A drives supplier sells from a catalogue to builders of small packaging and handling machines. These builders need a brushless servo motor with resolver feedback and a built-in holding brake, for axes that index quickly, stop, and stay put when the supply is off.

The motor hangs by its front on an aluminium machine plate and turns a belt pulley or a coupling. Axes stand side by side, and a guard closes the space behind them, so cables must leave forwards, along the motor. The outside is splashed during cleaning, while the shaft end faces the machine's dry interior. At the service bench the rotor must come out without disturbing the winding. This is a mid-priced product: cost matters, but a stopped line costs the customer more.

| Item | Target or limit |
|---|---|
| Volume | 1,200 a year |
| Torque | 0.8 N m continuous at standstill, 3 N m peak |
| Speed and output | 4,500 rpm, 340 W |
| Holding torque, no supply | at least 1 N m |
| Amplifier (given) | 400 V three-phase, set for six poles; two-pole resolver at 7 V, 10 kHz; thermal contact input; brake output 24 V, 0.5 A |
| Shaft load | 120 N radial at the middle of the shaft end, 50 N axial inwards |
| Mounting (given) | 55 mm square flange, 40 j6 pilot 2.5 mm high, four M5 screws on a 63 mm circle |
| Shaft end (given) | 9 k6 x 20 mm, plain |
| Cable plugs (given) | one power, one signal, M23 x 1 |
| Space | 60 mm between axes; 205 mm behind the flange face; 70 mm above the shaft axis |
| Mass | at most 2.0 kg |
| Surroundings | up to 40 °C; IP65, except at the shaft exit |

**Design reasoning**

**Torque from a narrow body**

The flange fixes the width, so torque has to come from length. I make the body 50 mm across its flats, which leaves room for a stator 45 mm outside and 24.2 mm inside. Six poles are given. I choose nine slots with one coil on each tooth. The alternative is a distributed winding, whose coils span a whole pole, 60° or about 17 mm at mid-slot. They would cross each other phase over phase at both ends. Tooth coils don't cross, and their heads stand only 8 mm out of the stack.

Each coil has 128 turns of 0.28 mm wire, with three coils in series for a phase. I estimate 0.5 mWb a pole and a winding factor of 0.83. At 4,500 rpm the frequency is 225 Hz, so a phase gives 4.44 x 225 x 384 x 0.83 x 0.0005 = 159 V, or 275 V between phases. That leaves room under 400 V. The torque constant is 3 x 159 / 471 = 1.0 N m/A, so standstill torque takes 0.8 A.

The stack is 65 mm long. A 45 mm stack would save 20 mm, but it needs 1.44 times the current. Even with its shorter turns that makes about 1.6 times the heat, and heat is already the tight point. A phase has 384 turns of about 0.17 m, or 18.5 ohm, so the winding makes 3 x 0.8² x 18.5 = 36 W cold. I spend the length.

The rotor carries four neodymium rings, 23 mm across, bonded on the shaft and bound with glass tape. The running gap is 0.35 mm. Nine slots and six poles cog 18 times a turn, so I skew the magnetisation by one such step, 20°.

In each slot a liner, a wedge and a barrier of 0.2 mm PPSU film keep the winding from the iron and one phase from the other. A thermal switch on the rear heads opens at 145 °C.

**The brake goes in front, so its wires must get past the winding**

I buy a permanent-magnet brake of 1.2 N m, 24 V and 8 W, which draws 0.33 A. A spring-applied brake with a toothed hub would let the held axis rattle in its teeth. Here a flat spring carries the armature without that play.

Behind the rear bearing the brake would be easy to wire, but its 36 mm hub couldn't pass the 24.2 mm stator bore when the rotor comes out. So it sits in front. Its working gap is only 0.2 mm, and the aluminium housing outgrows the steel shaft: over the 135 mm between bearings and 60 K by 135 x 11.5e-6 x 60 = 0.09 mm, nearly half the gap. The front bearing, right beside the brake, is therefore the fixed one.

The brake's leads then have to reach the rear. Loose wires would be dragged through the motor each time the rotor comes out. Instead, a stainless tube lies in a notch in the rim of the stack and carries a two-pole socket at its front end. The brake's plug slides onto it as the front shield goes home.

**Bearings, and holding the shaft still**

With 120 N at the middle of the shaft end, the front bearing sees 120 x 153.5 / 135 = 136 N and the rear one 16 N. The front bearing is a 6000, 10 x 26 x 8 mm, rated at about 4.5 kN. With some 130 N of thrust from the wave washers its equivalent load is 0.29 kN, which gives about 14,000 hours at 4,500 rpm. A 28 mm bearing would be stronger, but its circlip groove would reach 14.7 mm from the axis, and the brake's screw holes begin at 14.3 mm.

The rear bearing is a 608. At 22 mm across it passes through the 24.2 mm stator bore, so the rotor can be withdrawn with its bearing on. It floats in its seat against three nested wave washers of at least 30 N each when cold. They must outweigh the 50 N axial load, so that a push on the shaft doesn't open the brake's gap. Two would do so cold, with 60 N, but in a hot motor whose lengths lie at the loose end of their bands I estimate that they would keep only about 48 N.

The shaft is C45. Its worst bending is at the 9.6 mm undercut under the front bearing's rear edge: 2.17 N m, or 25 MPa. Peak torque gives 21 MPa of shear in the 9 mm end. Tripled for notches, the two combine to about 130 MPa, against some 250 MPa of fatigue strength in C45.

**Rear end and cables**

The resolver sits behind the rear bearing, under a cover. A flat on the shaft clocks its rotor. Its stator can be turned to electrical zero and is then held by three small clamps.

Upright connectors would put plug and cable straight through the 70 mm height limit. I use two angled M23 receptacles side by side, 28 mm apart, with their mouths facing forwards. The leads from the front pass a crescent-shaped opening above the rear bearing, run over the resolver and rise through two holes.

**Making 1,200 a year**

Laminations run to 156,000 a year, which pays for a progressive die. The films are cut on steel-rule dies and folded hot. Die-cast housings would need costly tools and would still have to be bored, so the housing and rear shield start as 6063 extrusions. The front shield is cut from 6061 square bar and the cover is milled from plate. The housing and both shields get their registers by turning. Scallops in the housing's corners clear the heads of the mounting screws.

**Assembly and service**

The stator is wound and impregnated outside the housing, then shrunk in from the front to a shoulder, over retaining compound. A pin clocks it. The rear shield follows, with the leads threaded through. The rotor and front shield go in as one unit. Then come the resolver, the connectors, the zero setting and the cover.

For service I take off the cover, the nut, the resolver's rotor and the spacer, leave the resolver's stator in place with its leads, undo four front screws and draw the rotor out forwards. No wire comes with it.

Spigot O-rings of 1.5 mm cord in 1.2 mm of room are squeezed by 20 %, and so is the 1 mm cover gasket. The brake's screws open into the motor inside the front O-ring, so each gets a copper sealing washer.

**Check against the brief**

- **Continuous torque and 340 W at 40 °C:** to be tested. About 0.03 m² of surface sheds roughly 0.3 W/K, so the machine plate must take much of the heat: the winding's 36 W, which grows to about 50 W when it is hot, the released brake's 8 W and the iron's loss at speed, still to be worked out. On a poor conductor the motor won't hold its rating, so the catalogue must state the plate it needs.
- **Peak torque 3 N m:** to be tested; I expect 3.2 A.
- **Speed:** met at rated load, 275 V plus about 30 V of drop in the winding, against 400 V. At peak torque the drop is 3.2 x 18.5 x 1.73 = 102 V cold and about 140 V hot. The hot sum, 415 V, is over 400 V, so a hot motor won't give 3 N m at full speed. How fast it can do so is to be worked out and tested; more speed would need fewer turns.
- **Holding torque:** met cold, 1.2 N m. A neodymium magnet 80 K warmer has some 8 % less flux and so about 15 % less pull, which leaves only 1.0 N m, so holding when hot is to be tested. Release when hot is to be tested too, since I estimate that the warm coil no longer cancels the whole magnet and the flat spring must do the rest. If either falls short, another brake must be chosen.
- **Amplifier:** met on poles, resolver, thermal contact and brake current.
- **Radial load:** met for strength, as worked above; the buyer must still say what bearing life is needed.
- **Axial load:** met for the bearings, with static ratings above 1 kN, and by estimate for the brake's gap. In a hot motor whose lengths lie at the loose end of their bands, the three washers keep about 3 x 24 = 72 N against the 50 N push. In return they load the bearings with at least 90 N cold. A set more than 30 % soft would still let the push move the shaft through the front bearing's play, so each set must be gauged before fitting. How the brake works in that state is to be tested before release.
- **Mounting, shaft end and plugs:** met as given.
- **Space:** met: 55 of 60 mm wide, 185.3 of 205 mm behind the flange face and 61.3 of 70 mm above the axis.
- **Mass:** met, 1.75 of 2.0 kg.
- **IP65:** to be tested. The land under the cover gasket is only 1.3 mm between the upper cover screws' holes and the leads' channel, and 1.5 mm below the lowest clamp pocket. If it leaks there, the rear shield needs wider lands. The shaft exit has only the bearing's own seals.
- **Rotor removal:** met, 23.5 mm through a 24.2 mm bore.
- **Volume:** the processes suit 1,200 a year.
- **Cost:** not costed; quotes are needed before release.

One more weak spot is the stator's shrink fit. It is 0.09 mm as drawn, but a stack at the small end of its band has almost none, and a hot housing loosens it further. There the retaining compound and the pin hold the torque. At peak the pin alone would carry 133 N, or 42 MPa of shear.

design.py (build123d, millimetres) builds the pieces and their assembly, and ends with product, the parts list, where each made piece names the folder of its shop programs. Its other words: bodies: what moves as one, the first standing still; joins: how the copies of a body hold; joints: a tree, each at 0 in the pose drawn; holds_by: the pair that keeps a setting, or hand, or load; flexible: thin and springy; stops: copies that meet at the end of a range; cables: drawn only; order: each copy with the way it comes from, and how far; show: about six seconds of the product at work; stands: false if it is held, hung or bolted down; mounted: what a wall, door or bench holds; in_place: wound, tied or threaded where it sits; yearly: how many are made in a year; spec: the ratings, loads, sizes and flows of such a product; drives: what moves each axis; tools: tool points with their payload; tolerances: datums, sizes and fits that matter, by piece. Part 1 of 2:

FILE: design.py
"""Brushless servo motor with holding brake and resolver: 55 mm flange, 0.8 N m, 4500 rpm, six poles.

Round pieces are built along their own z, which runs from the shaft end to the rear, with y up.
A station (..._AT) is a distance behind the flange face.
"""
import math

from build123d import *


# ---------------------------------------------------------------- sizes
LEAD_IN = 0.3  # chamfer at the mouth of a seat
SPIGOT_PLAY = 0.04  # on the diameter, off the spigot
CLEARANCE = {2: 2.2, 2.5: 2.9, 3: 3.4}  # holes for M2, M2.5 and M3
COUNTERBORE = {2.5: 5, 3: 6}
PITCH = {2: 0.4, 2.5: 0.45, 3: 0.5, 4: 0.7, 6: 1}
DRILL_POINT = 140
ORING_CORD, ORING_DEPTH, ORING_WIDTH = 1.5, 1.2, 2  # cord and groove on both spigots
ORING_FROM_FACE = 1.5
FITS = {"k6": (0.001, 0.01), "p6": (0.018, 0.029), "j6": (-0.005, 0.011), "K6": (-0.011, 0.002), "G7": (0.007, 0.028)}  # ISO 286, each at the size that takes it

# Front shield
FLANGE, FLANGE_T, FLANGE_CORNER_D = 55, 7, 74
AXIS_HEIGHT = FLANGE / 2
PILOT_D, PILOT_H = 40, 2.5  # IEC 60072 pilot, 40 j6
MOUNT_PCD, MOUNT_HOLE = 63, 5.8
RECESS_D, RECESS_DEPTH = 20, 4.5
RELIEF_D = 22  # clears the bearing's seal
SCREW_PCD, FRONT_SCREW_ANGLE, FRONT_SCREW_SINK = 51, 32.5, 5  # the angle is from the vertical
BRAKE_PCD, BRAKE_SCREW_SINK = 32, 6  # the counterbores' depth
SEALING_WASHER = (5.5, 3.2, 0.5)  # under each brake screw, whose hole lies inside the O-ring: outside, bore, thickness
FRONT_REGISTER_D, FRONT_SPIGOT_L = 45.5, 9
FRONT_BEARING = (10, 26, 8)  # 6000: bore, outside, width
FRONT_BEARING_AT = 4.5
FRONT_SEAT_D = FRONT_BEARING[1] - 0.005  # tolerance K6
BORE_CLIP_GROOVE, BORE_CLIP_SLOT, BORE_CLIP_T = 27.2, 1.3, 1.2  # DIN 472 26 x 1.2
BORE_CLIP_AT = FRONT_BEARING_AT + FRONT_BEARING[2]

# Housing
BODY, BODY_D, FLARE_D = 50, 56.5, 61  # across flats, over the turned corners, and over them at the rear
HOUSING_L, FLARE_L, FLARE_LAND, FLARE_R = 131, 6, 0.5, 9
SCALLOP_R, SCALLOP_STRAIGHT, SCALLOP_SWEEP = 6, 13, 54  # room for the mounting screws; the sweep is the radius of its run-out
REAR_REGISTER_D = 44
REGISTER_STEP = 42  # from the front end to the stator's seat
HOUSING_THREAD_L = 9
REAR_AT = FLANGE_T + HOUSING_L

# Stator
# One coil on each tooth, so that no two phases cross. Sizes of a slot are along its middle line, but its floor and those of a coil along the tooth
SLOTS, STATOR_D, STATOR_BORE = 9, 45, 24.2
SHRINK_FIT = 0.09  # a housing at 95 C gives up 0.03 of it
SHEET_T, SHEETS = 0.5, 130
STACK_AT, STACK_L = 53.5, SHEET_T * SHEETS
STACK_END_AT = STACK_AT + STACK_L
SLOT_PITCH = 360 / SLOTS
SLOT_LEAN = math.radians(SLOT_PITCH / 2)
TOOTH_W, SLOT_MOUTH, SLOT_CORNER = 4, 1.8, 0.6
SLOT_SHOULDER, SLOT_FLOOR = 12.9, 18.8  # the tooth tips' backs; the floor, which is square to each tooth
STATOR_PIN_D, STATOR_PIN_L, STATOR_PIN_AT, STATOR_PIN_ANGLE = 2, 4, STACK_AT + 3, 270  # ISO 2338, through the housing's underside: it clocks the stack
PIN_NOTCH_W, PIN_NOTCH_DEPTH = 2.1, 1.7
LEAD_ANGLE, LEAD_R = 110, 21.1  # the way of the brake's leads, over a tooth
TUBE_D, TUBE_WALL, TUBE_NOTCH_W = 2.4, 0.2, 2.5
FILM_T, FILM_BEND, CUFF = 0.2, 0.2, 3  # liners, wedges and barriers: thickness, least inside radius; liner and wedge stand out of the stack by the cuff
LINER_FROM, WEDGE_TO = 13.1, 15.9  # the wedge's legs lie inside the liner's and lap them by 3: that is the way from wire to iron
BARRIER_FEET = (2, 2.5)  # the barrier between a slot's two coils laps the wedge and the liner's floor
COIL_ANGLE = {"U": 70, "V": 110, "W": 150}  # each phase's first tooth; the other two follow at 120 degrees
# A coil is 128 turns of 0.28 wire, 10.9 mm2 over grade 2 enamel, in 18.4 mm2 of a slot at the least and 19.8 mm2 of a head
HEAD_FROM, HEAD_T, HEAD_CORNER, HEAD_INNER, HEAD_PLAY = 4, 4, 2.2, 13.4, 0.05
HEAD_L = HEAD_FROM + HEAD_T
HEAD_END_AT = STACK_END_AT + HEAD_L  # 6.5 short of the rear shield; the front heads are 5.1 from the flange of the brake's hub
TAPE_T, TAPE_W = 0.3, 9  # round the heads, between them and the housing and the brake's leads
SWITCH_SIZE, SWITCH_CORNER, SWITCH_R, SWITCH_ANGLE = (3.2, 8, 2.4), 0.6, 15.7, 37
SWITCH_CAP_T, SWITCH_CAP_LAP = 0.4, 3  # the cap's wall, and how far it reaches over the leads
SPLICE_D, SPLICE_L, SPLICE_R, SPLICE_ANGLE = 2.6, 6, 16.8, 351

# Rotor
# Plain rings, bonded on unmagnetised. The finished rotor is clocked by its resolver flat and magnetised with six poles, skewed by 20 degrees against cogging
MAGNET_RINGS, ROTOR_D, MAGNET_BORE, MAGNET_L = 4, 23, 18, 16.2
GLUE_LINE = 0.05  # elastic adhesive that sets only in the oven, at 130 C: the shaft grows more than the rings, so they are bonded hotter than they run
BANDAGE_T = 0.25

# Brake
BRAKE_AT = FLANGE_T + FRONT_SPIGOT_L
BRAKE_D, BRAKE_BORE, BRAKE_L, BRAKE_SPIGOT_L = 38, 13, 19, 1.5
BRAKE_FLANGE_T, BRAKE_MAGNET_T, BRAKE_BACK_T = 6.5, 2.5, 2
INNER_POLE_D, OUTER_POLE_BORE = 20, 33
BRAKE_MAGNET_BORE, BYPASS_GAP = 30, 0.2  # the coil turns the magnet's whole flux across this gap between the poles, which frees the armature
ARMATURE_D, ARMATURE_T, BRAKE_GAP, BRAKE_SPRING_T = 37, 3, 0.2, 0.2
HUB_D, HUB_BORE, HUB_L, HUB_FLANGE_D, HUB_FLANGE_T, RIVET_PCD = 20, 12, 11.6, 36, 2, 29
SHIM = (18, 12.1, 0.5)  # DIN 988 12 x 18, between hub and collar: outside, bore, thickness. It is picked in steps of 0.1 to set the gap
ARMATURE_AT = BRAKE_AT + BRAKE_L
HUB_AT = ARMATURE_AT + ARMATURE_T + BRAKE_GAP + BRAKE_SPRING_T
KEY_W, KEY_L, KEYWAY_SHAFT, KEYWAY_HUB = 4, 10, 2.5, 1.8  # DIN 6885 A 4 x 4 x 10
# The plug on the brake's rim slides onto the socket on the lead tube as the front shield goes home; depths are from the brake's mounting face
PLUG_W, PLUG_FROM, PLUG_FACE, PLUG_TO, PLUG_FLOOR, PLUG_TOP = 7.6, 1.5, 6, 17, 19.5, 21.8
PLUG_MOUTH_W, PLUG_MOUTH_L = 6.8, 2.5  # the flare that finds the socket
PLUG_POST_W, PLUG_POST_L, PLUG_POST_AT = 2.8, 4, 14.5  # carries the coil's ends through the outer pole
CONTACT_D, CONTACT_L, CONTACT_OUT, CONTACT_PITCH = 0.6, 6.5, 3.5, 2
SOCKET_W, SOCKET_T, SOCKET_L, SOCKET_SEAT_L = 4.8, 2.9, 9, 3
SOCKET_PLAY, SOCKET_END_PLAY = 0.4, 0.5
SOCKET_AT = BRAKE_AT + PLUG_FACE + SOCKET_END_PLAY
TUBE_AT = SOCKET_AT + SOCKET_L - SOCKET_SEAT_L
TUBE_L = STACK_END_AT - TUBE_AT  # it ends on the housing's shoulder

# Rear shield; depths are from its face on the housing
REAR_L, REAR_SPIGOT_L = 42.5, 5
SEAT_FROM, SEAT_HEIGHT = 16.5, 29.5  # the connectors' seat
WIRE_ROOM_D, WIRE_ROOM_FLOOR = 38, 1
REAR_BEARING = (8, 22, 7)  # 608
REAR_BEARING_FROM, FLOAT_PLAY = 2, 0.02  # tolerance G7, in which the outer ring slides
WAVE_D, WAVE_BORE, WAVE_T, WAVE_HIGH = 21.6, 17.8, 0.3, 1.2  # a wave washer at the height where it gives 30 N
WAVES, WAVE_SQUEEZE = 3, 0.2
WAVE_FROM = REAR_BEARING_FROM + REAR_BEARING[2]
WEB_BORE, WEB_T = 17, 2.8
RESOLVER_D, RESOLVER_L, RESOLVER_FROM = 36.8, 16, 16  # size 15
RESOLVER_BORE, RESOLVER_ROTOR_D, RESOLVER_PLAY = 21, 20.4, 0.04
RESOLVER_RELIEF_D, CAVITY_D = 33, 38
TRIM_NOTCH_W, TRIM_NOTCH_DEPTH = 2.5, 1.5  # two in the resolver's rim, for the key that turns it
CLAMP_PCD, CLAMP_POCKET_D, CLAMP_THREAD_L = 41, 6, 5.5
CLAMP_D, CLAMP_T = 5.8, 2
CLAMP_FROM = RESOLVER_FROM + RESOLVER_L
CLAMP_RELIEF_D, CLAMP_RELIEF_W, CLAMP_RELIEF_FROM = 45, 1.5, CLAMP_FROM - 0.5  # a groove under the screws: each clamp bridges it, heel on the shield, toe on the resolver
CHANNEL_R, CHANNEL_W, CHANNEL_ARC, CHANNEL_FROM = 19, 8, 46, 4  # crescent over the resolver
WINDOW_R, WINDOW_W, WINDOW_ARC = 16, 5, 56  # crescent over the bearing's seat, as deep as the web's front
RISER_HOLE_D, RISER_HOLE_X, RISER_HOLE_FLOOR = 10, 10.5, 13  # up to each connector
REAR_SCREW_SINK = 4.5
EARTH_R, EARTH_THREAD_L = 15.5, 6.5
SMALL_THREAD_L = 4.8  # for the M2.5 screws

# Cover
COVER_T, COVER_CHAMFER = 4, 0.5
COVER_REGISTER_D, COVER_SPIGOT_L, COVER_PLAY = 40, 2, 0.1  # the spigot seats on bare metal, which sets the gasket's squeeze and earths the cover
COVER_POCKET_D = 16  # room for the shaft's rear end
COVER_PCD, COVER_SCREW_ANGLE, COVER_SCREW_SINK = 49, 33.5, 2.5
GASKET_T, GASKET_SQUEEZED, GASKET_HOLE = 1, 0.8, 3  # 50 Shore A
COVER_AT = REAR_AT + REAR_L + GASKET_SQUEEZED

# Shaft; its z is the station
SHAFT_D, SHAFT_L, SHAFT_CHAMFER = 9, 20, 0.6  # IEC 60072 shaft end, 9 k6 x 20
SHAFT_END_D = SHAFT_D + sum(FITS["k6"]) / 2  # ground to the middle of its band
CENTRE_D, REAR_CENTRE_D = 3, 3.6  # 60 degree centre holes
K5, P6, SLIP_FIT = 0.005, 0.025, 0.04  # on the diameter
FRONT_JOURNAL_D, REAR_JOURNAL_D = FRONT_BEARING[0] + K5, REAR_BEARING[0] + K5
HUB_SEAT_D, MAGNET_SEAT_D, TAIL_D = HUB_BORE + P6, MAGNET_BORE - 2 * GLUE_LINE, REAR_BEARING[0] - SLIP_FIT
NECK_D, COLLAR_D, LAND_L = 11.9, 20, 4  # the collar stops hub and magnets; it and the land behind the magnets are drilled to balance the rotor
TAIL_FLAT = 3.4  # from the axis: it clocks the resolver's rotor
HEX_SOCKET, HEX_SOCKET_AF, HEX_SOCKET_DEPTH, HEX_DRILL_DEPTH = 3, 3.05, 4, 5.5  # in the rear end, to hold the shaft against the nut
SHAFT_CLIP_GROOVE, SHAFT_CLIP_SLOT, SHAFT_CLIP_T = 9.6, 1.1, 1  # DIN 471 10 x 1
UNDERCUT_W, UNDERCUT_DEPTH = 1.1, 0.2  # at each ground shoulder
COLLAR_AT, LAND_END_AT = HUB_AT + HUB_L + SHIM[2], STACK_END_AT + LAND_L
KEY_AT = (HUB_AT + COLLAR_AT - UNDERCUT_W) / 2
REAR_BEARING_AT = REAR_AT + REAR_BEARING_FROM
SPACER_AT, RESOLVER_AT = REAR_AT + WAVE_FROM, REAR_AT + RESOLVER_FROM
SPACER_D, SPACER_L = 11.5, RESOLVER_AT - SPACER_AT
THREAD_D, THREAD_L, THREAD_RELIEF_D, THREAD_RELIEF_W = 6, 10.5, 4.6, 1.5  # M6 for the resolver's nut
THREAD_AT, FLAT_AT = RESOLVER_AT + RESOLVER_L - 0.5, RESOLVER_AT - 1
RESOLVER_WASHER = (12, 6.4, 1.6)  # ISO 7089 M6: outside, bore, thickness

# Angled M23 receptacles; built upright on their base, the mouth toward -y
CONNECTOR_SPACING, CONNECTOR_AT = 28, 167.5
BASE_W, BASE_L, BASE_T, BASE_CORNER = 22, 26, 2, 2.5
BASE_HOLES = (17.2, 19.8)
NECK_OD, NECK_BORE, SWIVEL_H = 21, 17, 5.5
SWIVEL_D, SWIVEL_BORE, SWIVEL_L, SWIVEL_PLAY = 18, 14.5, 4.7, 0.06  # the base's spigot, onto which the elbow is pushed
SWIVEL_SEAL_Z, SWIVEL_SEAL_BORE, SWIVEL_SEAL_CORD = 7, 16, 1
SWIVEL_RING_Z, SWIVEL_RING_WIRE = 8.8, 0.8  # springs out into the elbow's groove
SWIVEL_GROOVE_D = 16.4  # under seal and ring
BASE_RING_BORE, BASE_RING_CORD, BASE_RING_DEPTH = 18, 1, 0.8
PLUG_HEIGHT, MOUTH_Y, BARREL_L, PLAIN_L = 19.3, -39.5, 15, 6
BARREL_THREAD_D, BARREL_NOSE_D, BARREL_BORE = 23, 21.8, 20.2  # M23 x 1
ELBOW_D, ELBOW_BORE, CAP_FRONT, CAP_REAR, CAP_SEAM = 23.6, 18, -21, 13.5, -2.5
CAP_SECTION = [(12.3, CAP_SEAM), (12.3, 2.8), (11.8, 3.2), (10.2, 7.4), (9.3, 7.8), (7, 11.2), (4.8, 12.5)]
CAP_STUD_D, CAP_STUD_H, CAP_STUD_Y = 3, 0.4, -11  # one on each flank of the cap
INSERT_END = 24  # depths behind the mouth
PIN_TIP, PIN_END, POWER_FACE, SIGNAL_FACE = 3.2, 26, 14, 10
THICK_PIN, THIN_PIN = 2, 1
CODING_W, CODING_H, CODING_FROM = 2, 1, 2  # the rib at the top that keys the plug
SIGNAL_FACE_D, SEAL_CORD, SEAL_FLOOR = 15, 3, 13.5  # the signal insert's nose, and the ring round it


def polar(radius, angle):
    return radius * math.cos(math.radians(angle)), radius * math.sin(math.radians(angle))


def four_holes(circle, angle):
    """Four places on a circle, the angle each side of the vertical."""
    return [polar(circle / 2, middle + side * angle) for middle in (90, 270) for side in (-1, 1)]


def three_holes(circle, first):
    return [polar(circle / 2, first + 120 * k) for k in range(3)]


MOUNT_HOLES = four_holes(MOUNT_PCD, 45)
FRONT_SCREWS = four_holes(SCREW_PCD, FRONT_SCREW_ANGLE)
REAR_SCREWS = four_holes(SCREW_PCD, 45)
COVER_SCREWS = four_holes(COVER_PCD, COVER_SCREW_ANGLE)
BRAKE_SCREWS = three_holes(BRAKE_PCD, 90)
CLAMP_SCREWS = three_holes(CLAMP_PCD, 30)
EARTH_SCREW = (-EARTH_R, 0)
BASE_SCREWS = [(i * BASE_HOLES[0] / 2, j * BASE_HOLES[1] / 2) for i in (-1, 1) for j in (-1, 1)]
SEAT_SCREWS = [(side * CONNECTOR_SPACING / 2 + x, CONNECTOR_AT - REAR_AT + y) for side in (-1, 1) for x, y in BASE_SCREWS]  # (x, z) in the rear shield
THICK_PINS = [(0, 0), *(polar(5.8, angle) for angle in (65, -65, 0))]  # earth, U, V, W
THIN_PINS = [polar(6.4, angle) for angle in (120, 160, 200, 240)]  # brake minus and plus, two spare
SIGNAL_PINS = [*(polar(5.6, 90 + 40 * k) for k in range(9)), *three_holes(4.2, 30)]
SWITCH_PINS, RESOLVER_PINS = (0, 1), (2, 3, 5, 10, 6, 8)  # four of the twelve are spare

# Wires, over their ETFE insulation
POWER_WIRE, SIGNAL_WIRE, LINK_WIRE = 1.2, 0.8, 0.8  # 0.5 and 0.14 mm2, and winding wire in a glass-silk sleeve
GUARDED_WIRE = 0.9  # 0.14 mm2 under three layers: reinforced insulation, for the brake and the thermal switch

# Labels
LABEL_T = 0.1
WARNING_SIDE, WARNING_CORNER, WARNING_AT = 25.5, 1.5, 16.5
RATING_SIZE, RATING_AT = (70, 25), 101.5
BARCODE_SIZE, BARCODE_AT = (41, 23), 159


# ---------------------------------------------------------------- sketches that several pieces share
def chamfered(corners):
    """The points (diameter, z) of a turned outline; a third number breaks that corner."""
    points = []
    for k, (d, z, *size) in enumerate(corners):
        if not size:
            points.append((d, z))
            continue
        for other in (corners[k - 1], corners[(k + 1) % len(corners)]):
            share = size[0] / math.hypot((other[0] - d) / 2, other[1] - z)
            points.append((d + (other[0] - d) * share, z + (other[1] - z) * share))
    return points


def half_section(corners):
    """A turned outline as a face, to be revolved about z."""
    return Face(Wire.make_polygon([(d / 2, 0, z) for d, z in chamfered(corners)]))


def ring_section(outside, bore, start, end, edge=0):
    size = (edge,) if edge else ()
    return half_section([(bore, start, *size), (outside, start, *size), (outside, end, *size), (bore, end, *size)])


def tap_drill_depth(size, length):
    return length + 2 * PITCH[size]


def tapped_section(size, length):
    """A blind tapped hole that goes in along -z, with its tap drill's end."""
    core, depth = size - PITCH[size], tap_drill_depth(size, length)
    point = core / 2 / math.tan(math.radians(DRILL_POINT / 2))
    return half_section([(0, 0), (size, 0), (size, -length), (core, -length), (core, -depth), (0, -depth - point)])


def tapped_holes(plane, places, size, length):
    """Cuts blind tapped holes into the part in hand; the plane's z points out of the metal."""
    for x, y in places:
        mouth = plane.location * Pos(x, y)
        revolve(mouth * tapped_section(size, length), Axis(mouth.position, plane.z_dir), mode=Mode.SUBTRACT)


def facing_front(z):
    """A plane at z that looks toward the shaft end, with y up."""
    return Plane((0, 0, z), x_dir=(-1, 0, 0), z_dir=(0, 0, -1))


def body_outline(corner_d, flats=BODY):
    with BuildSketch(mode=Mode.PRIVATE) as outline:
        Circle(corner_d / 2)
        Rectangle(flats, flats, mode=Mode.INTERSECT)
    return outline.sketch


def crescent(radius, width, arc):
    with BuildSketch(mode=Mode.PRIVATE) as slot:
        SlotArc(Edge.make_circle(radius, start_angle=90 - arc / 2, end_angle=90 + arc / 2), width)
    return slot.sketch


def on_flank(x, inset=0):
    """The point of a slot's upper flank at x, set in by inset. The slot lies along +x."""
    return x, (x * math.sin(SLOT_LEAN) - TOOTH_W / 2 - inset) / math.cos(SLOT_LEAN)


def slot_floor(inset=0):
    """A slot's floor, set in by inset: its lower corner, its middle and its upper corner."""
    corner = Vector(SLOT_FLOOR - inset, -TOOTH_W / 2 - inset).rotate(Axis.Z, SLOT_PITCH / 2)
    return [(corner.X, -corner.Y), ((SLOT_FLOOR - inset) / math.cos(SLOT_LEAN), 0), (corner.X, corner.Y)]


def flipped(point):
    return point[0], -point[1]


def slot_outline():
    with BuildSketch(mode=Mode.PRIVATE) as slot:
        Polygon(flipped(on_flank(SLOT_SHOULDER)), *slot_floor(), on_flank(SLOT_SHOULDER), align=None)
        fillet(slot.vertices().sort_by(Axis.X)[2:], SLOT_CORNER)
        fillet(slot.vertices().sort_by(Axis.X)[:2], FILM_T)
    return slot.sketch


def folded_film(corners, radius):
    """The section of a strip of film whose outside runs anticlockwise through the corners."""
    with BuildSketch(mode=Mode.PRIVATE) as film:
        with BuildLine():
            FilletPolyline(*corners, radius=radius + FILM_T)
            offset(amount=FILM_T, side=Side.LEFT)
        make_face()
    return film.sketch


# ---------------------------------------------------------------- shields, housing and cover
FRONT_SPIGOT_D, REAR_SPIGOT_D = FRONT_REGISTER_D - SPIGOT_PLAY, REAR_REGISTER_D - SPIGOT_PLAY
FRONT_GROOVE_D, REAR_GROOVE_D = FRONT_REGISTER_D - 2 * ORING_DEPTH, REAR_REGISTER_D - 2 * ORING_DEPTH
FRONT_GROOVE_AT = FLANGE_T + ORING_FROM_FACE
FRONT_SHIELD_BORE = [(RECESS_D, -PILOT_H, LEAD_IN), (RECESS_D, RECESS_DEPTH - PILOT_H), (RELIEF_D, RECESS_DEPTH - PILOT_H), (RELIEF_D, FRONT_BEARING_AT),
                     (FRONT_SEAT_D, FRONT_BEARING_AT), (FRONT_SEAT_D, BRAKE_AT, LEAD_IN)]


def make_front_shield():
    with BuildPart() as shield:
        revolve(half_section([*FRONT_SHIELD_BORE, (FRONT_SPIGOT_D, BRAKE_AT, 0.5), (FRONT_SPIGOT_D, FLANGE_T), (FLANGE_CORNER_D, FLANGE_T, LEAD_IN),
                              (FLANGE_CORNER_D, 0, LEAD_IN), (PILOT_D, 0), (PILOT_D, -PILOT_H, LEAD_IN)]), Axis.Z)
        Box(FLANGE, FLANGE, 2 * FLANGE, mode=Mode.INTERSECT)
        revolve(ring_section(FRONT_REGISTER_D, FRONT_GROOVE_D, FRONT_GROOVE_AT, FRONT_GROOVE_AT + ORING_WIDTH), Axis.Z, mode=Mode.SUBTRACT)
        revolve(ring_section(BORE_CLIP_GROOVE, RELIEF_D, BORE_CLIP_AT - BORE_CLIP_SLOT + BORE_CLIP_T, BORE_CLIP_AT + BORE_CLIP_T), Axis.Z, mode=Mode.SUBTRACT)
        with Locations(facing_front(0)):
            with Locations(*MOUNT_HOLES):
                Hole(MOUNT_HOLE / 2, FLANGE_T)
            with Locations(*FRONT_SCREWS):
                CounterBoreHole(CLEARANCE[3] / 2, COUNTERBORE[3] / 2, FRONT_SCREW_SINK, FLANGE_T)
        with Locations(facing_front(-PILOT_H)):
            with Locations(*BRAKE_SCREWS):
                CounterBoreHole(CLEARANCE[3] / 2, COUNTERBORE[3] / 2, BRAKE_SCREW_SINK, PILOT_H + BRAKE_AT)
    return shield.part


STATOR_SEAT_D = STATOR_D - SHRINK_FIT
STATOR_STOP = STACK_END_AT - FLANGE_T
HOUSING_BORE = [(FRONT_REGISTER_D, 0, 0.5), (FRONT_REGISTER_D, REGISTER_STEP), (STATOR_SEAT_D, REGISTER_STEP + 1), (STATOR_SEAT_D, STATOR_STOP),
                (REAR_REGISTER_D, STATOR_STOP), (REAR_REGISTER_D, HOUSING_L, 0.5)]
FLARE_FROM, FLARE_TO = HOUSING_L - FLARE_LAND - FLARE_L, HOUSING_L - FLARE_LAND
SCALLOP_RUN_OUT = 25  # degrees of the sweep


def make_housing():
    with BuildPart() as housing:
        with BuildSketch(Plane.XZ):
            with BuildLine():
                Polyline((BODY_D / 2, FLARE_FROM), (BODY_D / 2, 0), (0, 0), (0, HOUSING_L), (FLARE_D / 2, HOUSING_L), (FLARE_D / 2, FLARE_TO))
                RadiusArc((BODY_D / 2, FLARE_FROM), (FLARE_D / 2, FLARE_TO), FLARE_R)
            make_face()
        revolve(axis=Axis.Z)
        Box(BODY, BODY, 3 * HOUSING_L, mode=Mode.INTERSECT)
        revolve(half_section([(0, 0), (FRONT_REGISTER_D + 2, 0), *HOUSING_BORE, (REAR_REGISTER_D + 2, HOUSING_L), (0, HOUSING_L)]), Axis.Z, mode=Mode.SUBTRACT)
        for x, y in MOUNT_HOLES:  # a scallop behind each mounting hole
            outward = Vector(x, y).normalized()
            with BuildSketch(Plane((x, y, SCALLOP_STRAIGHT), x_dir=outward, z_dir=(0, 0, 1))) as scallop:
                Circle(SCALLOP_R)
            extrude(scallop.sketch, SCALLOP_STRAIGHT, dir=(0, 0, -1), mode=Mode.SUBTRACT)
            pivot = Axis(Vector(x, y, SCALLOP_STRAIGHT) + outward * SCALLOP_SWEEP, Vector(0, 0, 1).cross(outward))
            revolve(scallop.sketch, pivot, SCALLOP_RUN_OUT, mode=Mode.SUBTRACT)
        tapped_holes(facing_front(0), FRONT_SCREWS, 3, HOUSING_THREAD_L)
        tapped_holes(Plane.XY.offset(HOUSING_L), REAR_SCREWS, 3, HOUSING_THREAD_L)
        with Locations(Plane((0, -BODY / 2, STATOR_PIN_AT - FLANGE_T), z_dir=(0, -1, 0))):
            Hole(STATOR_PIN_D / 2, STATOR_PIN_L)
    return housing.part


REAR_SEAT_D, RESOLVER_SEAT_D = REAR_BEARING[1] + FLOAT_PLAY, RESOLVER_D + RESOLVER_PLAY
WEB_FROM = WAVE_FROM + WAVE_HIGH + (WAVES - 1) * WAVE_T - WAVE_SQUEEZE
COVER_STOP = REAR_L + GASKET_SQUEEZED - COVER_SPIGOT_L
REAR_GROOVE_TO = -ORING_FROM_FACE
REAR_SHIELD_FRONT_BORE = [(WIRE_ROOM_D, -REAR_SPIGOT_L, 0.5), (WIRE_ROOM_D, WIRE_ROOM_FLOOR), (REAR_SEAT_D, WIRE_ROOM_FLOOR, 0.5), (REAR_SEAT_D, WEB_FROM), (WEB_BORE, WEB_FROM)]
REAR_SHIELD_REAR_BORE = [(COVER_REGISTER_D, REAR_L, LEAD_IN), (COVER_REGISTER_D, COVER_STOP), (CAVITY_D, COVER_STOP), (CAVITY_D, CLAMP_RELIEF_FROM),
                         (RESOLVER_SEAT_D, CLAMP_RELIEF_FROM, LEAD_IN), (RESOLVER_SEAT_D, RESOLVER_FROM),
                         (RESOLVER_RELIEF_D, RESOLVER_FROM), (RESOLVER_RELIEF_D, WEB_FROM + WEB_T), (WEB_BORE, WEB_FROM + WEB_T)]


def make_rear_shield():
    seat = Plane((0, SEAT_HEIGHT, 0), x_dir=(-1, 0, 0), z_dir=(0, 1, 0))
    with BuildPart() as shield:
        extrude(body_outline(FLARE_D), REAR_L)
        with Locations((0, 0, SEAT_FROM)):
            Box(BODY, SEAT_HEIGHT, REAR_L - SEAT_FROM, align=(Align.CENTER, Align.MIN, Align.MIN))
        revolve(half_section([(0, 0), (REAR_SPIGOT_D, 0), (REAR_SPIGOT_D, -REAR_SPIGOT_L, 0.5), (0, -REAR_SPIGOT_L)]), Axis.Z)
        revolve(ring_section(REAR_REGISTER_D, REAR_GROOVE_D, REAR_GROOVE_TO - ORING_WIDTH, REAR_GROOVE_TO), Axis.Z, mode=Mode.SUBTRACT)
        revolve(half_section([(0, -REAR_SPIGOT_L), (WIRE_ROOM_D + 2, -REAR_SPIGOT_L), *REAR_SHIELD_FRONT_BORE, *REAR_SHIELD_REAR_BORE[::-1], (COVER_REGISTER_D + 2, REAR_L), (0, REAR_L)]),
                Axis.Z, mode=Mode.SUBTRACT)
        revolve(ring_section(CLAMP_RELIEF_D, RESOLVER_D, CLAMP_RELIEF_FROM, CLAMP_RELIEF_FROM + CLAMP_RELIEF_W), Axis.Z, mode=Mode.SUBTRACT)
        extrude(Pos(0, 0, CHANNEL_FROM) * crescent(CHANNEL_R, CHANNEL_W, CHANNEL_ARC), REAR_L, mode=Mode.SUBTRACT)
        extrude(crescent(WINDOW_R, WINDOW_W, WINDOW_ARC), WEB_FROM, mode=Mode.SUBTRACT)
        with Locations(Plane.XY.offset(REAR_L)):
            with Locations(*REAR_SCREWS):
                CounterBoreHole(CLEARANCE[3] / 2, COUNTERBORE[3] / 2, REAR_SCREW_SINK, REAR_L)
            with Locations(*CLAMP_SCREWS):
                Hole(CLAMP_POCKET_D / 2, REAR_L - CLAMP_FROM)
        with Locations(seat):
            with Locations(*[(side * RISER_HOLE_X, CONNECTOR_AT - REAR_AT) for side in (-1, 1)]):
                Hole(RISER_HOLE_D / 2, SEAT_HEIGHT - RISER_HOLE_FLOOR)
        tapped_holes(seat, SEAT_SCREWS, 2.5, SMALL_THREAD_L)
        tapped_holes(Plane.XY.offset(REAR_L), COVER_SCREWS, 2.5, SMALL_THREAD_L)
        tapped_holes(Plane.XY.offset(CLAMP_FROM), CLAMP_SCREWS, 2, CLAMP_THREAD_L)
        tapped_holes(facing_front(WIRE_ROOM_FLOOR), [(EARTH_R, 0)], 3, EARTH_THREAD_L)
    return shield.part


def make_cover():
    spigot = COVER_REGISTER_D - COVER_PLAY
    with BuildPart() as cover:
        extrude(body_outline(FLARE_D), COVER_T)
        chamfer(cover.faces().sort_by(Axis.Z)[-1].edges(), COVER_CHAMFER)
        revolve(half_section([(COVER_POCKET_D, 0), (spigot, 0), (spigot, -COVER_SPIGOT_L, LEAD_IN), (COVER_POCKET_D, -COVER_SPIGOT_L)]), Axis.Z)
        with Locations(*[(x, y, COVER_T) for x, y in COVER_SCREWS]):
            CounterBoreHole(CLEARANCE[2.5] / 2, COUNTERBORE[2.5] / 2, COVER_SCREW_SINK, COVER_T)
    return cover.part


def make_cover_gasket():
    with BuildPart() as gasket:
        with BuildSketch():
            add(body_outline(FLARE_D))
            Circle(COVER_REGISTER_D / 2, mode=Mode.SUBTRACT)
            with Locations(*COVER_SCREWS):
                Circle(GASKET_HOLE / 2, mode=Mode.SUBTRACT)
        extrude(amount=GASKET_T)
    return gasket.part


# ---------------------------------------------------------------- stator
FIRST_SLOT = LEAD_ANGLE - SLOT_PITCH / 2
LINER_BEND, WEDGE_INSIDE = SLOT_CORNER - FILM_T, SLOT_SHOULDER + FILM_T
LINER_CORNERS = [flipped(on_flank(LINER_FROM)), *slot_floor(), on_flank(LINER_FROM)]
WEDGE_CORNERS = [on_flank(WEDGE_TO, FILM_T), on_flank(SLOT_SHOULDER, FILM_T), flipped(on_flank(SLOT_SHOULDER, FILM_T)), flipped(on_flank(WEDGE_TO, FILM_T))]
BARRIER_ROOT = (SLOT_FLOOR - FILM_T) / math.cos(SLOT_LEAN) - FILM_T / 2 * math.tan(SLOT_LEAN)
BARRIER_CORNERS = [(BARRIER_ROOT - BARRIER_FEET[1] * math.sin(SLOT_LEAN), -FILM_T / 2 - BARRIER_FEET[1] * math.cos(SLOT_LEAN)), (BARRIER_ROOT + FILM_T * math.tan(SLOT_LEAN), FILM_T / 2),
                   (WEDGE_INSIDE, FILM_T / 2), (WEDGE_INSIDE, FILM_T / 2 - BARRIER_FEET[0])]


def make_lamination():
    with BuildPart() as lamination:
        with BuildSketch():
            Circle(STATOR_D / 2)
            Circle(STATOR_BORE / 2, mode=Mode.SUBTRACT)
            with PolarLocations(0, SLOTS, FIRST_SLOT):
                add(slot_outline(), mode=Mode.SUBTRACT)
            with PolarLocations(SLOT_SHOULDER, SLOTS, FIRST_SLOT):
                Rectangle(SLOT_SHOULDER - STATOR_BORE / 2 + 2, SLOT_MOUTH, mode=Mode.SUBTRACT)
            with PolarLocations(STATOR_D / 2, 1, LEAD_ANGLE):
                SlotCenterToCenter(STATOR_D - 2 * LEAD_R, TUBE_NOTCH_W, mode=Mode.SUBTRACT)
            with PolarLocations(STATOR_D / 2, 1, STATOR_PIN_ANGLE):
                RectangleRounded(2 * PIN_NOTCH_DEPTH, PIN_NOTCH_W, SHEET_T, mode=Mode.SUBTRACT)
        extrude(amount=SHEET_T)
    return lamination.part


def make_film(corners, radius, overhang):
    with BuildPart() as film:
        extrude(Pos(0, 0, -overhang) * folded_film(corners, radius), STACK_L + 2 * overhang, dir=(0, 0, 1))
    return film.part


def make_slot_liner():
    return make_film(LINER_CORNERS, LINER_BEND, CUFF)


def make_slot_wedge():
    return make_film(WEDGE_CORNERS, FILM_BEND, CUFF)


def make_phase_barrier():
    return make_film(BARRIER_CORNERS, FILM_BEND, HEAD_L)


def coil_sides():
    """What liner, wedge and barrier leave free of the two slots beside the tooth on +x."""
    with BuildSketch(mode=Mode.PRIVATE) as room:
        Polygon(flipped(on_flank(WEDGE_INSIDE, FILM_T)), *slot_floor(FILM_T), on_flank(WEDGE_INSIDE, FILM_T), align=None)
        fillet(room.vertices().sort_by(Axis.X)[2:], LINER_BEND)
        for corners in (WEDGE_CORNERS, BARRIER_CORNERS):
            add(folded_film(corners, FILM_BEND), mode=Mode.SUBTRACT)
        Rectangle(STATOR_D, FILM_T, mode=Mode.SUBTRACT)
    lower, upper = room.faces().sort_by(SortBy.AREA)[-2:].sort_by(Axis.Y)
    return [Rot(0, 0, SLOT_PITCH / 2) * lower, Rot(0, 0, -SLOT_PITCH / 2) * upper]


def make_coil():
    """A coil round the tooth on +x: two sides in the slots, and two heads that arch over the cuffs."""
    outer, clear = SLOT_FLOOR - 2 * FILM_T - HEAD_PLAY, FILM_T + HEAD_PLAY
    edge = [(x, (x * math.sin(SLOT_LEAN) - clear) / math.cos(SLOT_LEAN)) for x in (HEAD_INNER, outer)]
    with BuildPart() as coil:
        with BuildSketch(Plane.XY.offset(STACK_L + CUFF)) as head:
            Polygon(*map(flipped, edge), *edge[::-1], align=None)
        extrude(amount=HEAD_L - CUFF)
        fillet(coil.faces().sort_by(Axis.Z)[-1].edges().sort_by(SortBy.LENGTH)[:2], HEAD_CORNER)
        with BuildSketch(Plane.YZ):
            with Locations((0, STACK_L)):
                RectangleRounded(TOOTH_W + 4 * clear, 2 * HEAD_FROM, HEAD_FROM - CUFF)
        extrude(amount=SLOT_FLOOR, mode=Mode.SUBTRACT)
        for side in coil_sides():
            extrude(Pos(0, 0, STACK_L / 2) * side, STACK_L / 2 + HEAD_FROM, dir=(0, 0, 1))
        mirror(about=Plane.XY.offset(STACK_L / 2))
    return coil.part


def make_head_tape():
    """Drawn tight over the liners' cuffs."""
    with BuildPart() as tape:
        with BuildSketch() as ring:
            RegularPolygon(SLOT_FLOOR + TAPE_T, SLOTS, major_radius=False, rotation=FIRST_SLOT)
            fillet(ring.vertices(), SLOT_CORNER + TAPE_T)
            offset(amount=-TAPE_T, mode=Mode.SUBTRACT)
        extrude(amount=TAPE_W)
    return tape.part


def make_lead_tube():
    with BuildPart() as tube:
        revolve(ring_section(TUBE_D, TUBE_D - 2 * TUBE_WALL, 0, TUBE_L), Axis.Z)
    return tube.part


def make_thermal_switch():
    with BuildPart() as switch:
        Box(*SWITCH_SIZE, align=(Align.CENTER, Align.CENTER, Align.MIN))
        fillet(switch.edges().filter_by(Axis.Y), SWITCH_CORNER)
    return switch.part


def make_switch_cap():
    """Shut at one end; the leads leave by the other, toward +y."""
    width, length, height = SWITCH_SIZE
    with BuildPart() as cap:
        with BuildSketch(Plane((0, -length / 2 - SWITCH_CAP_T, height / 2), x_dir=(1, 0, 0), z_dir=(0, 1, 0))):
            RectangleRounded(width + 2 * SWITCH_CAP_T, height + 2 * SWITCH_CAP_T, SWITCH_CORNER + SWITCH_CAP_T)
        extrude(amount=SWITCH_CAP_T + length + SWITCH_CAP_LAP)
        offset(amount=-SWITCH_CAP_T, openings=cap.faces().sort_by(Axis.Y)[-1])
    return cap.part


def make_star_splice():
    with BuildPart() as splice:
        Box(SPLICE_D, SPLICE_L, SPLICE_D, align=(Align.CENTER, Align.CENTER, Align.MIN))
        fillet(splice.edges().filter_by(Axis.Y), 0.8)
    return splice.part


# ---------------------------------------------------------------- rotor
SHAFT_END_AT = THREAD_AT + THREAD_L
CENTRE_DEPTH, REAR_CENTRE_DEPTH = (d / 2 / math.tan(math.radians(30)) for d in (CENTRE_D, REAR_CENTRE_D))
SHAFT_FRONT = [(SHAFT_END_D, -SHAFT_L, SHAFT_CHAMFER), (SHAFT_END_D, 0), (FRONT_JOURNAL_D, 0, LEAD_IN), (FRONT_JOURNAL_D, BORE_CLIP_AT), (NECK_D, BORE_CLIP_AT),
               (NECK_D, HUB_AT - 1), (HUB_SEAT_D, HUB_AT - 0.5), (HUB_SEAT_D, COLLAR_AT), (COLLAR_D, COLLAR_AT, LEAD_IN)]
SHAFT_REAR = [(THREAD_D, SHAFT_END_AT, 0.7), (THREAD_D, THREAD_AT), (TAIL_D, THREAD_AT, LEAD_IN), (TAIL_D, SPACER_AT + 0.5), (REAR_JOURNAL_D, SPACER_AT),
              (REAR_JOURNAL_D, REAR_BEARING_AT), (NECK_D, REAR_BEARING_AT), (NECK_D, LAND_END_AT), (MAGNET_SEAT_D, LAND_END_AT, 0.5),
              (MAGNET_SEAT_D, STACK_AT), (COLLAR_D, STACK_AT, LEAD_IN)]
FRONT_GROOVES = [(SHAFT_CLIP_GROOVE, FRONT_BEARING_AT - SHAFT_CLIP_T, SHAFT_CLIP_SLOT),  # root diameter, from, width
                 (FRONT_BEARING[0] - 2 * UNDERCUT_DEPTH, BORE_CLIP_AT - UNDERCUT_W, UNDERCUT_W), (HUB_BORE - 2 * UNDERCUT_DEPTH, COLLAR_AT - UNDERCUT_W, UNDERCUT_W)]
REAR_GROOVES = [(THREAD_RELIEF_D, THREAD_AT, THREAD_RELIEF_W), (REAR_BEARING[0] - 2 * UNDERCUT_DEPTH, REAR_BEARING_AT, UNDERCUT_W), (MAGNET_SEAT_D - 2 * UNDERCUT_DEPTH, STACK_AT, UNDERCUT_W)]
HEX_DRILL_POINT = HEX_SOCKET / 2 / math.tan(math.radians(DRILL_POINT / 2))


def make_shaft():
    with BuildPart() as shaft:
        revolve(half_section([(0, CENTRE_DEPTH - SHAFT_L), (CENTRE_D, -SHAFT_L), *SHAFT_FRONT, *SHAFT_REAR[::-1], (REAR_CENTRE_D, SHAFT_END_AT), (0, SHAFT_END_AT - REAR_CENTRE_DEPTH)]), Axis.Z)
        for root, start, width in FRONT_GROOVES + REAR_GROOVES:
            revolve(ring_section(COLLAR_D, root, start, start + width), Axis.Z, mode=Mode.SUBTRACT)
        with BuildSketch(Plane((0, HUB_BORE / 2 - KEYWAY_SHAFT, KEY_AT), x_dir=(0, 0, 1), z_dir=(0, 1, 0))):
            SlotOverall(KEY_L, KEY_W)
        extrude(amount=KEY_W, mode=Mode.SUBTRACT)
        with Locations((0, TAIL_FLAT, FLAT_AT)):
            Box(TAIL_D, TAIL_D, SHAFT_END_AT - FLAT_AT, align=(Align.CENTER, Align.MIN, Align.MIN), mode=Mode.SUBTRACT)
        with BuildSketch(Plane.XY.offset(SHAFT_END_AT)):
            RegularPolygon(HEX_SOCKET_AF / 2, 6, major_radius=False)
        extrude(amount=-HEX_SOCKET_DEPTH, mode=Mode.SUBTRACT)
        drill_end = SHAFT_END_AT - HEX_DRILL_DEPTH
        revolve(half_section([(0, SHAFT_END_AT), (HEX_SOCKET, SHAFT_END_AT), (HEX_SOCKET, drill_end), (0, drill_end - HEX_DRILL_POINT)]), Axis.Z, mode=Mode.SUBTRACT)
    return shaft.part


def make_magnet():
    with BuildPart() as magnet:
        revolve(ring_section(ROTOR_D, MAGNET_BORE, 0, MAGNET_L, 0.2), Axis.Z)
    return magnet.part


def make_bandage():
    with BuildPart() as bandage:
        revolve(ring_section(ROTOR_D + 2 * BANDAGE_T, ROTOR_D + GLUE_LINE, 0, STACK_L), Axis.Z)
    return bandage.part


def make_resolver_spacer():
    with BuildPart() as spacer:
        revolve(ring_section(SPACER_D, REAR_BEARING[0], 0, SPACER_L, LEAD_IN), Axis.Z)
    return spacer.part


def make_resolver_clamp():
    with BuildPart() as clamp:
        revolve(ring_section(CLAMP_D, CLEARANCE[2], 0, CLAMP_T), Axis.Z)
    return clamp.part


# ---------------------------------------------------------------- brake and resolver, bought
def make_brake_inner_pole():
    with BuildPart() as pole:
        spigot = FRONT_BEARING[1] - SLIP_FIT
        revolve(half_section([(BRAKE_BORE, 0), (RELIEF_D, 0), (RELIEF_D, -BRAKE_SPIGOT_L), (spigot, -BRAKE_SPIGOT_L, LEAD_IN), (spigot, 0), (BRAKE_D, 0, LEAD_IN),
                              (BRAKE_D, BRAKE_FLANGE_T), (INNER_POLE_D, BRAKE_FLANGE_T), (INNER_POLE_D, BRAKE_L), (BRAKE_BORE, BRAKE_L)]), Axis.Z)
        with Locations(*[(x, y, BRAKE_FLANGE_T) for x, y in BRAKE_SCREWS]):
            Hole(1.5, BRAKE_FLANGE_T)
    return pole.part


def make_brake_magnet():
    with BuildPart() as magnet:
        revolve(ring_section(BRAKE_D, BRAKE_MAGNET_BORE, 0, BRAKE_MAGNET_T), Axis.Z)
    return magnet.part


OUTER_POLE_FROM = BRAKE_FLANGE_T + BRAKE_MAGNET_T


def make_brake_outer_pole():
    length, throat = BRAKE_L - OUTER_POLE_FROM, INNER_POLE_D + 2 * BYPASS_GAP
    with BuildPart() as pole:
        revolve(half_section([(throat, 0), (BRAKE_D, 0), (BRAKE_D, length), (OUTER_POLE_BORE, length), (OUTER_POLE_BORE, BRAKE_BACK_T), (throat, BRAKE_BACK_T)]), Axis.Z)
        with BuildSketch(Plane((0, 0, PLUG_POST_AT - OUTER_POLE_FROM), x_dir=(0, 0, 1), z_dir=(*polar(1, LEAD_ANGLE), 0))):  # the way to the plug
            RectangleRounded(PLUG_POST_L + 0.2, PLUG_POST_W + 0.2, 1)
        extrude(amount=BRAKE_D, mode=Mode.SUBTRACT)
    return pole.part


def make_brake_coil():
    with BuildPart() as coil:
        revolve(ring_section(OUTER_POLE_BORE, INNER_POLE_D, 0, BRAKE_L - OUTER_POLE_FROM - BRAKE_BACK_T - 0.5), Axis.Z)
    return coil.part


CONTACTS = [(LEAD_R, side * CONTACT_PITCH / 2) for side in (-1, 1)]


def make_brake_plug():
    """On +x of the brake's rim: a channel with a flared mouth, and the holes for the two pins in its end wall."""
    channel = (SOCKET_W + SOCKET_PLAY) / 2
    side = [(PLUG_FACE, channel), (PLUG_TO - PLUG_MOUTH_L, channel), (PLUG_TO, PLUG_MOUTH_W / 2)]
    with BuildPart() as plug:
        with BuildSketch(Plane.XY.offset(PLUG_FROM)):
            Rectangle(PLUG_TOP, PLUG_W, align=(Align.MIN, Align.CENTER))
            Circle(BRAKE_D / 2, mode=Mode.SUBTRACT)
        extrude(amount=PLUG_TO - PLUG_FROM)
        with BuildSketch(Plane((OUTER_POLE_BORE / 2, 0, PLUG_POST_AT), x_dir=(0, 0, 1), z_dir=(1, 0, 0))):
            RectangleRounded(PLUG_POST_L, PLUG_POST_W, 0.9)
        extrude(amount=PLUG_FLOOR - OUTER_POLE_BORE / 2)
        with BuildSketch(Plane((PLUG_FLOOR, 0, 0), x_dir=(0, 0, 1), z_dir=(1, 0, 0))):
            Polygon(*map(flipped, side), *side[::-1], align=None)
        extrude(amount=PLUG_TOP - PLUG_FLOOR, mode=Mode.SUBTRACT)
        with Locations(*[(x, y, PLUG_FACE) for x, y in CONTACTS]):
            Hole(CONTACT_D / 2, CONTACT_L - CONTACT_OUT)
    return plug.part


def make_contact():
    with BuildPart() as contact:
        revolve(half_section([(0, CONTACT_OUT - CONTACT_L), (CONTACT_D, CONTACT_OUT - CONTACT_L), (CONTACT_D, CONTACT_OUT, 0.2), (0, CONTACT_OUT)]), Axis.Z)
    return contact.part


def make_brake_socket():
    """About the lead tube's axis."""
    with BuildPart() as socket:
        with BuildSketch():
            RectangleRounded(SOCKET_T, SOCKET_W, 0.8)
        extrude(amount=SOCKET_L)
        chamfer(socket.faces().sort_by(Axis.Z)[0].edges(), 0.5)
        with Locations(facing_front(0)):
            with Locations(*[(0, y) for _, y in CONTACTS]):
                CounterSinkHole(CONTACT_D / 2, CONTACT_D, CONTACT_OUT, 60)
        with Locations((0, 0, SOCKET_L)):
            Hole((TUBE_D + GLUE_LINE) / 2, SOCKET_SEAT_L)
    return socket.part


def make_brake_armature():
    with BuildPart() as armature:
        revolve(ring_section(ARMATURE_D, BRAKE_BORE + 1, 0, ARMATURE_T, LEAD_IN), Axis.Z)
        with BuildSketch(Plane.XY.offset(ARMATURE_T)):  # rivets, which carry the torque to the spring
            with Locations(*three_holes(RIVET_PCD, 30)):
                Circle(1.5)
        extrude(amount=BRAKE_GAP + BRAKE_SPRING_T + HUB_FLANGE_T - 0.5)
    return armature.part


def make_brake_spring():
    with BuildPart() as spring:
        revolve(ring_section(RIVET_PCD + 7, RIVET_PCD - 7, 0, BRAKE_SPRING_T), Axis.Z)
        with Locations(*three_holes(RIVET_PCD, 30)):
            Hole(1.55)
    return spring.part

def make_brake_hub():
    with BuildPart() as hub:
        revolve(half_section([(HUB_BORE, 0), (HUB_FLANGE_D, 0), (HUB_FLANGE_D, HUB_FLANGE_T, LEAD_IN), (HUB_D, HUB_FLANGE_T), (HUB_D, HUB_L, LEAD_IN), (HUB_BORE, HUB_L, LEAD_IN)]), Axis.Z)
        with Locations(*three_holes(RIVET_PCD, 30)):
            Hole(1.6)
        Box(KEY_W, HUB_BORE / 2 + KEYWAY_HUB, HUB_L, align=(Align.CENTER, Align.MIN, Align.MIN), mode=Mode.SUBTRACT)
    return hub.part


def make_resolver_stator():
    with BuildPart() as stator:
        revolve(ring_section(RESOLVER_D, RESOLVER_BORE, 0, RESOLVER_L, 0.2), Axis.Z)
        for z in (0, RESOLVER_L - 0.5):  # the potted windings lie below the rim
            revolve(ring_section(RESOLVER_RELIEF_D, RESOLVER_BORE, z, z + 0.5), Axis.Z, mode=Mode.SUBTRACT)
        with Locations(Plane.XY.offset(RESOLVER_L)):
            with PolarLocations(RESOLVER_D / 2, 2):
                Box(RESOLVER_D - RESOLVER_RELIEF_D + 1, TRIM_NOTCH_W, 2 * TRIM_NOTCH_DEPTH, mode=Mode.SUBTRACT)
    return stator.part


def make_resolver_rotor():
    with BuildPart() as rotor:
        revolve(ring_section(RESOLVER_ROTOR_D, REAR_BEARING[0], 0, RESOLVER_L, LEAD_IN), Axis.Z)
        revolve(ring_section(RESOLVER_BORE, RESOLVER_ROTOR_D - 4, 6, 8), Axis.Z, mode=Mode.SUBTRACT)  # between its transformer and its pole pair
        with Locations((0, TAIL_FLAT + SLIP_FIT / 2, LEAD_IN)):  # the flat in its bore
            Box(REAR_BEARING[0], 1, RESOLVER_L - 2 * LEAD_IN, align=(Align.CENTER, Align.MIN, Align.MIN))
    return rotor.part


# ---------------------------------------------------------------- connectors, bought
PLUG_AXIS = Plane((0, MOUTH_Y, PLUG_HEIGHT), x_dir=(1, 0, 0), z_dir=(0, 1, 0))  # z runs in from the mouth


def make_connector_base():
    with BuildPart() as base:
        with BuildSketch():
            RectangleRounded(BASE_W, BASE_L, BASE_CORNER)
        extrude(amount=BASE_T)
        fillet(base.faces().sort_by(Axis.Z)[-1].edges(), 0.6)
        revolve(half_section([(0, BASE_T), (NECK_OD, BASE_T), (NECK_OD, SWIVEL_H, LEAD_IN), (SWIVEL_D, SWIVEL_H),
                              (SWIVEL_D, SWIVEL_H + SWIVEL_L, LEAD_IN), (0, SWIVEL_H + SWIVEL_L)]), Axis.Z)
        revolve(half_section([(0, 0), (NECK_BORE, 0), (SWIVEL_BORE, SWIVEL_H), (SWIVEL_BORE, SWIVEL_H + SWIVEL_L), (0, SWIVEL_H + SWIVEL_L)]), Axis.Z, mode=Mode.SUBTRACT)
        for z, width in ((SWIVEL_SEAL_Z, 1.4 * SWIVEL_SEAL_CORD), (SWIVEL_RING_Z, SWIVEL_RING_WIRE + SWIVEL_PLAY)):
            revolve(ring_section(NECK_OD, SWIVEL_GROOVE_D, z - width / 2, z + width / 2), Axis.Z, mode=Mode.SUBTRACT)
        revolve(ring_section(BASE_RING_BORE + 2.6 * BASE_RING_CORD, BASE_RING_BORE, 0, BASE_RING_DEPTH), Axis.Z, mode=Mode.SUBTRACT)
        with Locations(*BASE_SCREWS):
            Hole(CLEARANCE[2.5] / 2)
    return base.part


def cap_shape():
    """The outside of the faceted cap, round at its rear."""
    with BuildPart(mode=Mode.PRIVATE) as cap:
        with BuildSketch(Plane((0, CAP_REAR, PLUG_HEIGHT), x_dir=(1, 0, 0), z_dir=(0, -1, 0))):
            Polygon(*CAP_SECTION, *[(-x, z) for x, z in CAP_SECTION[::-1]], align=None)
        extrude(amount=CAP_REAR - CAP_FRONT)
        with BuildSketch():
            Circle(CAP_REAR)
            Rectangle(2 * CAP_REAR, -CAP_FRONT, align=(Align.CENTER, Align.MAX))
        extrude(amount=2 * PLUG_HEIGHT, mode=Mode.INTERSECT)
    return cap.part


def wire_way():
    """The passage through the elbow, from the insert down to the base."""
    with BuildPart(mode=Mode.PRIVATE) as way:
        Cylinder(NECK_BORE / 2, PLUG_HEIGHT + 8, align=(Align.CENTER, Align.CENTER, Align.MIN))
        with BuildSketch(PLUG_AXIS):
            Circle(ELBOW_BORE / 2)
        extrude(amount=-MOUTH_Y)
    return way.part


def make_connector_elbow():
    front, collar = BARREL_L, CAP_FRONT - MOUTH_Y
    with BuildPart() as elbow:
        revolve(half_section([(0, SWIVEL_H), (NECK_OD, SWIVEL_H, LEAD_IN), (NECK_OD, PLUG_HEIGHT - 7), (ELBOW_D + 1, PLUG_HEIGHT + CAP_SEAM), (0, PLUG_HEIGHT + CAP_SEAM)]), Axis.Z)
        revolve(PLUG_AXIS * half_section([(0, front), (ELBOW_D, front, 0.4), (ELBOW_D, front + 1.6, 0.4), (ELBOW_D - 1.4, front + 1.6), (ELBOW_D - 1.4, front + 2), (ELBOW_D + 1, front + 2, 0.3),
                                          (ELBOW_D + 1, collar - 0.4, 0.3), (ELBOW_D - 0.4, collar - 0.4), (ELBOW_D - 0.4, -MOUTH_Y), (0, -MOUTH_Y)]), Axis(PLUG_AXIS.origin, PLUG_AXIS.z_dir))
        with Locations((0, CAP_FRONT, PLUG_HEIGHT + CAP_SEAM)):  # open above the seam, under the cap
            Box(2 * ELBOW_D, 2 * ELBOW_D, ELBOW_D, align=(Align.CENTER, Align.MIN, Align.MIN), mode=Mode.SUBTRACT)
        add(wire_way(), mode=Mode.SUBTRACT)
        seat, groove = SWIVEL_D + SWIVEL_PLAY, (SWIVEL_RING_WIRE + SWIVEL_PLAY) / 2
        revolve(half_section([(0, SWIVEL_H), (NECK_OD, SWIVEL_H), (seat, SWIVEL_H, 0.6), (seat, SWIVEL_H + SWIVEL_L + LEAD_IN), (0, SWIVEL_H + SWIVEL_L + LEAD_IN)]), Axis.Z, mode=Mode.SUBTRACT)
        revolve(ring_section(seat + SWIVEL_RING_WIRE, NECK_BORE, SWIVEL_RING_Z - groove, SWIVEL_RING_Z + groove), Axis.Z, mode=Mode.SUBTRACT)
    return elbow.part


def make_swivel_ring():
    with BuildPart() as ring:
        with BuildSketch(Plane.XZ):
            with Locations((SWIVEL_D / 2, 0)):
                Circle(SWIVEL_RING_WIRE / 2)
        revolve(axis=Axis.Z, revolution_arc=335)
    return ring.part


def make_connector_cap():
    with BuildPart() as cap:
        add(cap_shape())
        with BuildSketch(Plane.YZ):
            with Locations((CAP_STUD_Y, PLUG_HEIGHT)):
                Circle(CAP_STUD_D / 2)
        extrude(amount=CAP_SECTION[0][0] + CAP_STUD_H, both=True)
        fillet(cap.edges().group_by(Axis.X)[0] + cap.edges().group_by(Axis.X)[-1], LEAD_IN)
        add(wire_way(), mode=Mode.SUBTRACT)
        with Locations((0, CAP_FRONT + 3.5, PLUG_HEIGHT + CAP_SECTION[-1][1])):  # the dent of its latch
            Box(4.5, 2, 1, mode=Mode.SUBTRACT)
    return cap.part


def coding_rib(bore, end):
    """Adds the rib to the part in hand, inside a bore that runs along z from the mouth."""
    with Locations((0, CODING_H - bore / 2, CODING_FROM)):
        Box(CODING_W, CODING_H + 0.2, end - CODING_FROM, align=(Align.CENTER, Align.MAX, Align.MIN))


def make_connector_barrel(keyed=False):
    """Along z from the mouth: a plain nose, then the M23 x 1 thread."""
    with BuildPart() as barrel:
        revolve(half_section([(BARREL_BORE, 0), (BARREL_NOSE_D, 0, 0.2), (BARREL_NOSE_D, PLAIN_L), (BARREL_THREAD_D, PLAIN_L + 1), (BARREL_THREAD_D, BARREL_L), (BARREL_BORE, BARREL_L)]), Axis.Z)
        if keyed:
            coding_rib(BARREL_BORE, SIGNAL_FACE)
    return barrel.part


def make_power_insert():
    with BuildPart() as insert:
        revolve(half_section([(0, POWER_FACE), (BARREL_BORE - 2, POWER_FACE), (BARREL_BORE - 2, 0.2, LEAD_IN), (BARREL_BORE, 0.2), (BARREL_BORE, BARREL_L),
                              (ELBOW_BORE, BARREL_L), (ELBOW_BORE, INSERT_END), (0, INSERT_END)]), Axis.Z)
        coding_rib(BARREL_BORE - 2, POWER_FACE)
        for places, size in ((THICK_PINS, THICK_PIN), (THIN_PINS, THIN_PIN)):
            with Locations(*[(x, -y) for x, y in places]):
                Hole(size / 2 + 0.3)
    return insert.part


def make_signal_insert():
    with BuildPart() as insert:
        revolve(half_section([(0, SIGNAL_FACE), (SIGNAL_FACE_D, SIGNAL_FACE, LEAD_IN), (SIGNAL_FACE_D, SEAL_FLOOR), (BARREL_BORE, SEAL_FLOOR), (BARREL_BORE, BARREL_L),
                              (ELBOW_BORE, BARREL_L), (ELBOW_BORE, INSERT_END), (0, INSERT_END)]), Axis.Z)
        with Locations(*[(x, -y) for x, y in SIGNAL_PINS]):
            Hole(THIN_PIN / 2 + 0.3)
    return insert.part


def make_pin(size, face):
    """Along z from the connector's mouth: the contact, and behind the insert's face its crimp barrel."""
    with BuildPart() as pin:
        revolve(half_section([(0, PIN_TIP), (size, PIN_TIP), (size, face), (size + 0.6, face), (size + 0.6, PIN_END), (0, PIN_END)]), Axis.Z)
        fillet(pin.edges().group_by(Axis.Z)[0].filter_by(GeomType.CIRCLE), 0.45 * size)
    return pin.part
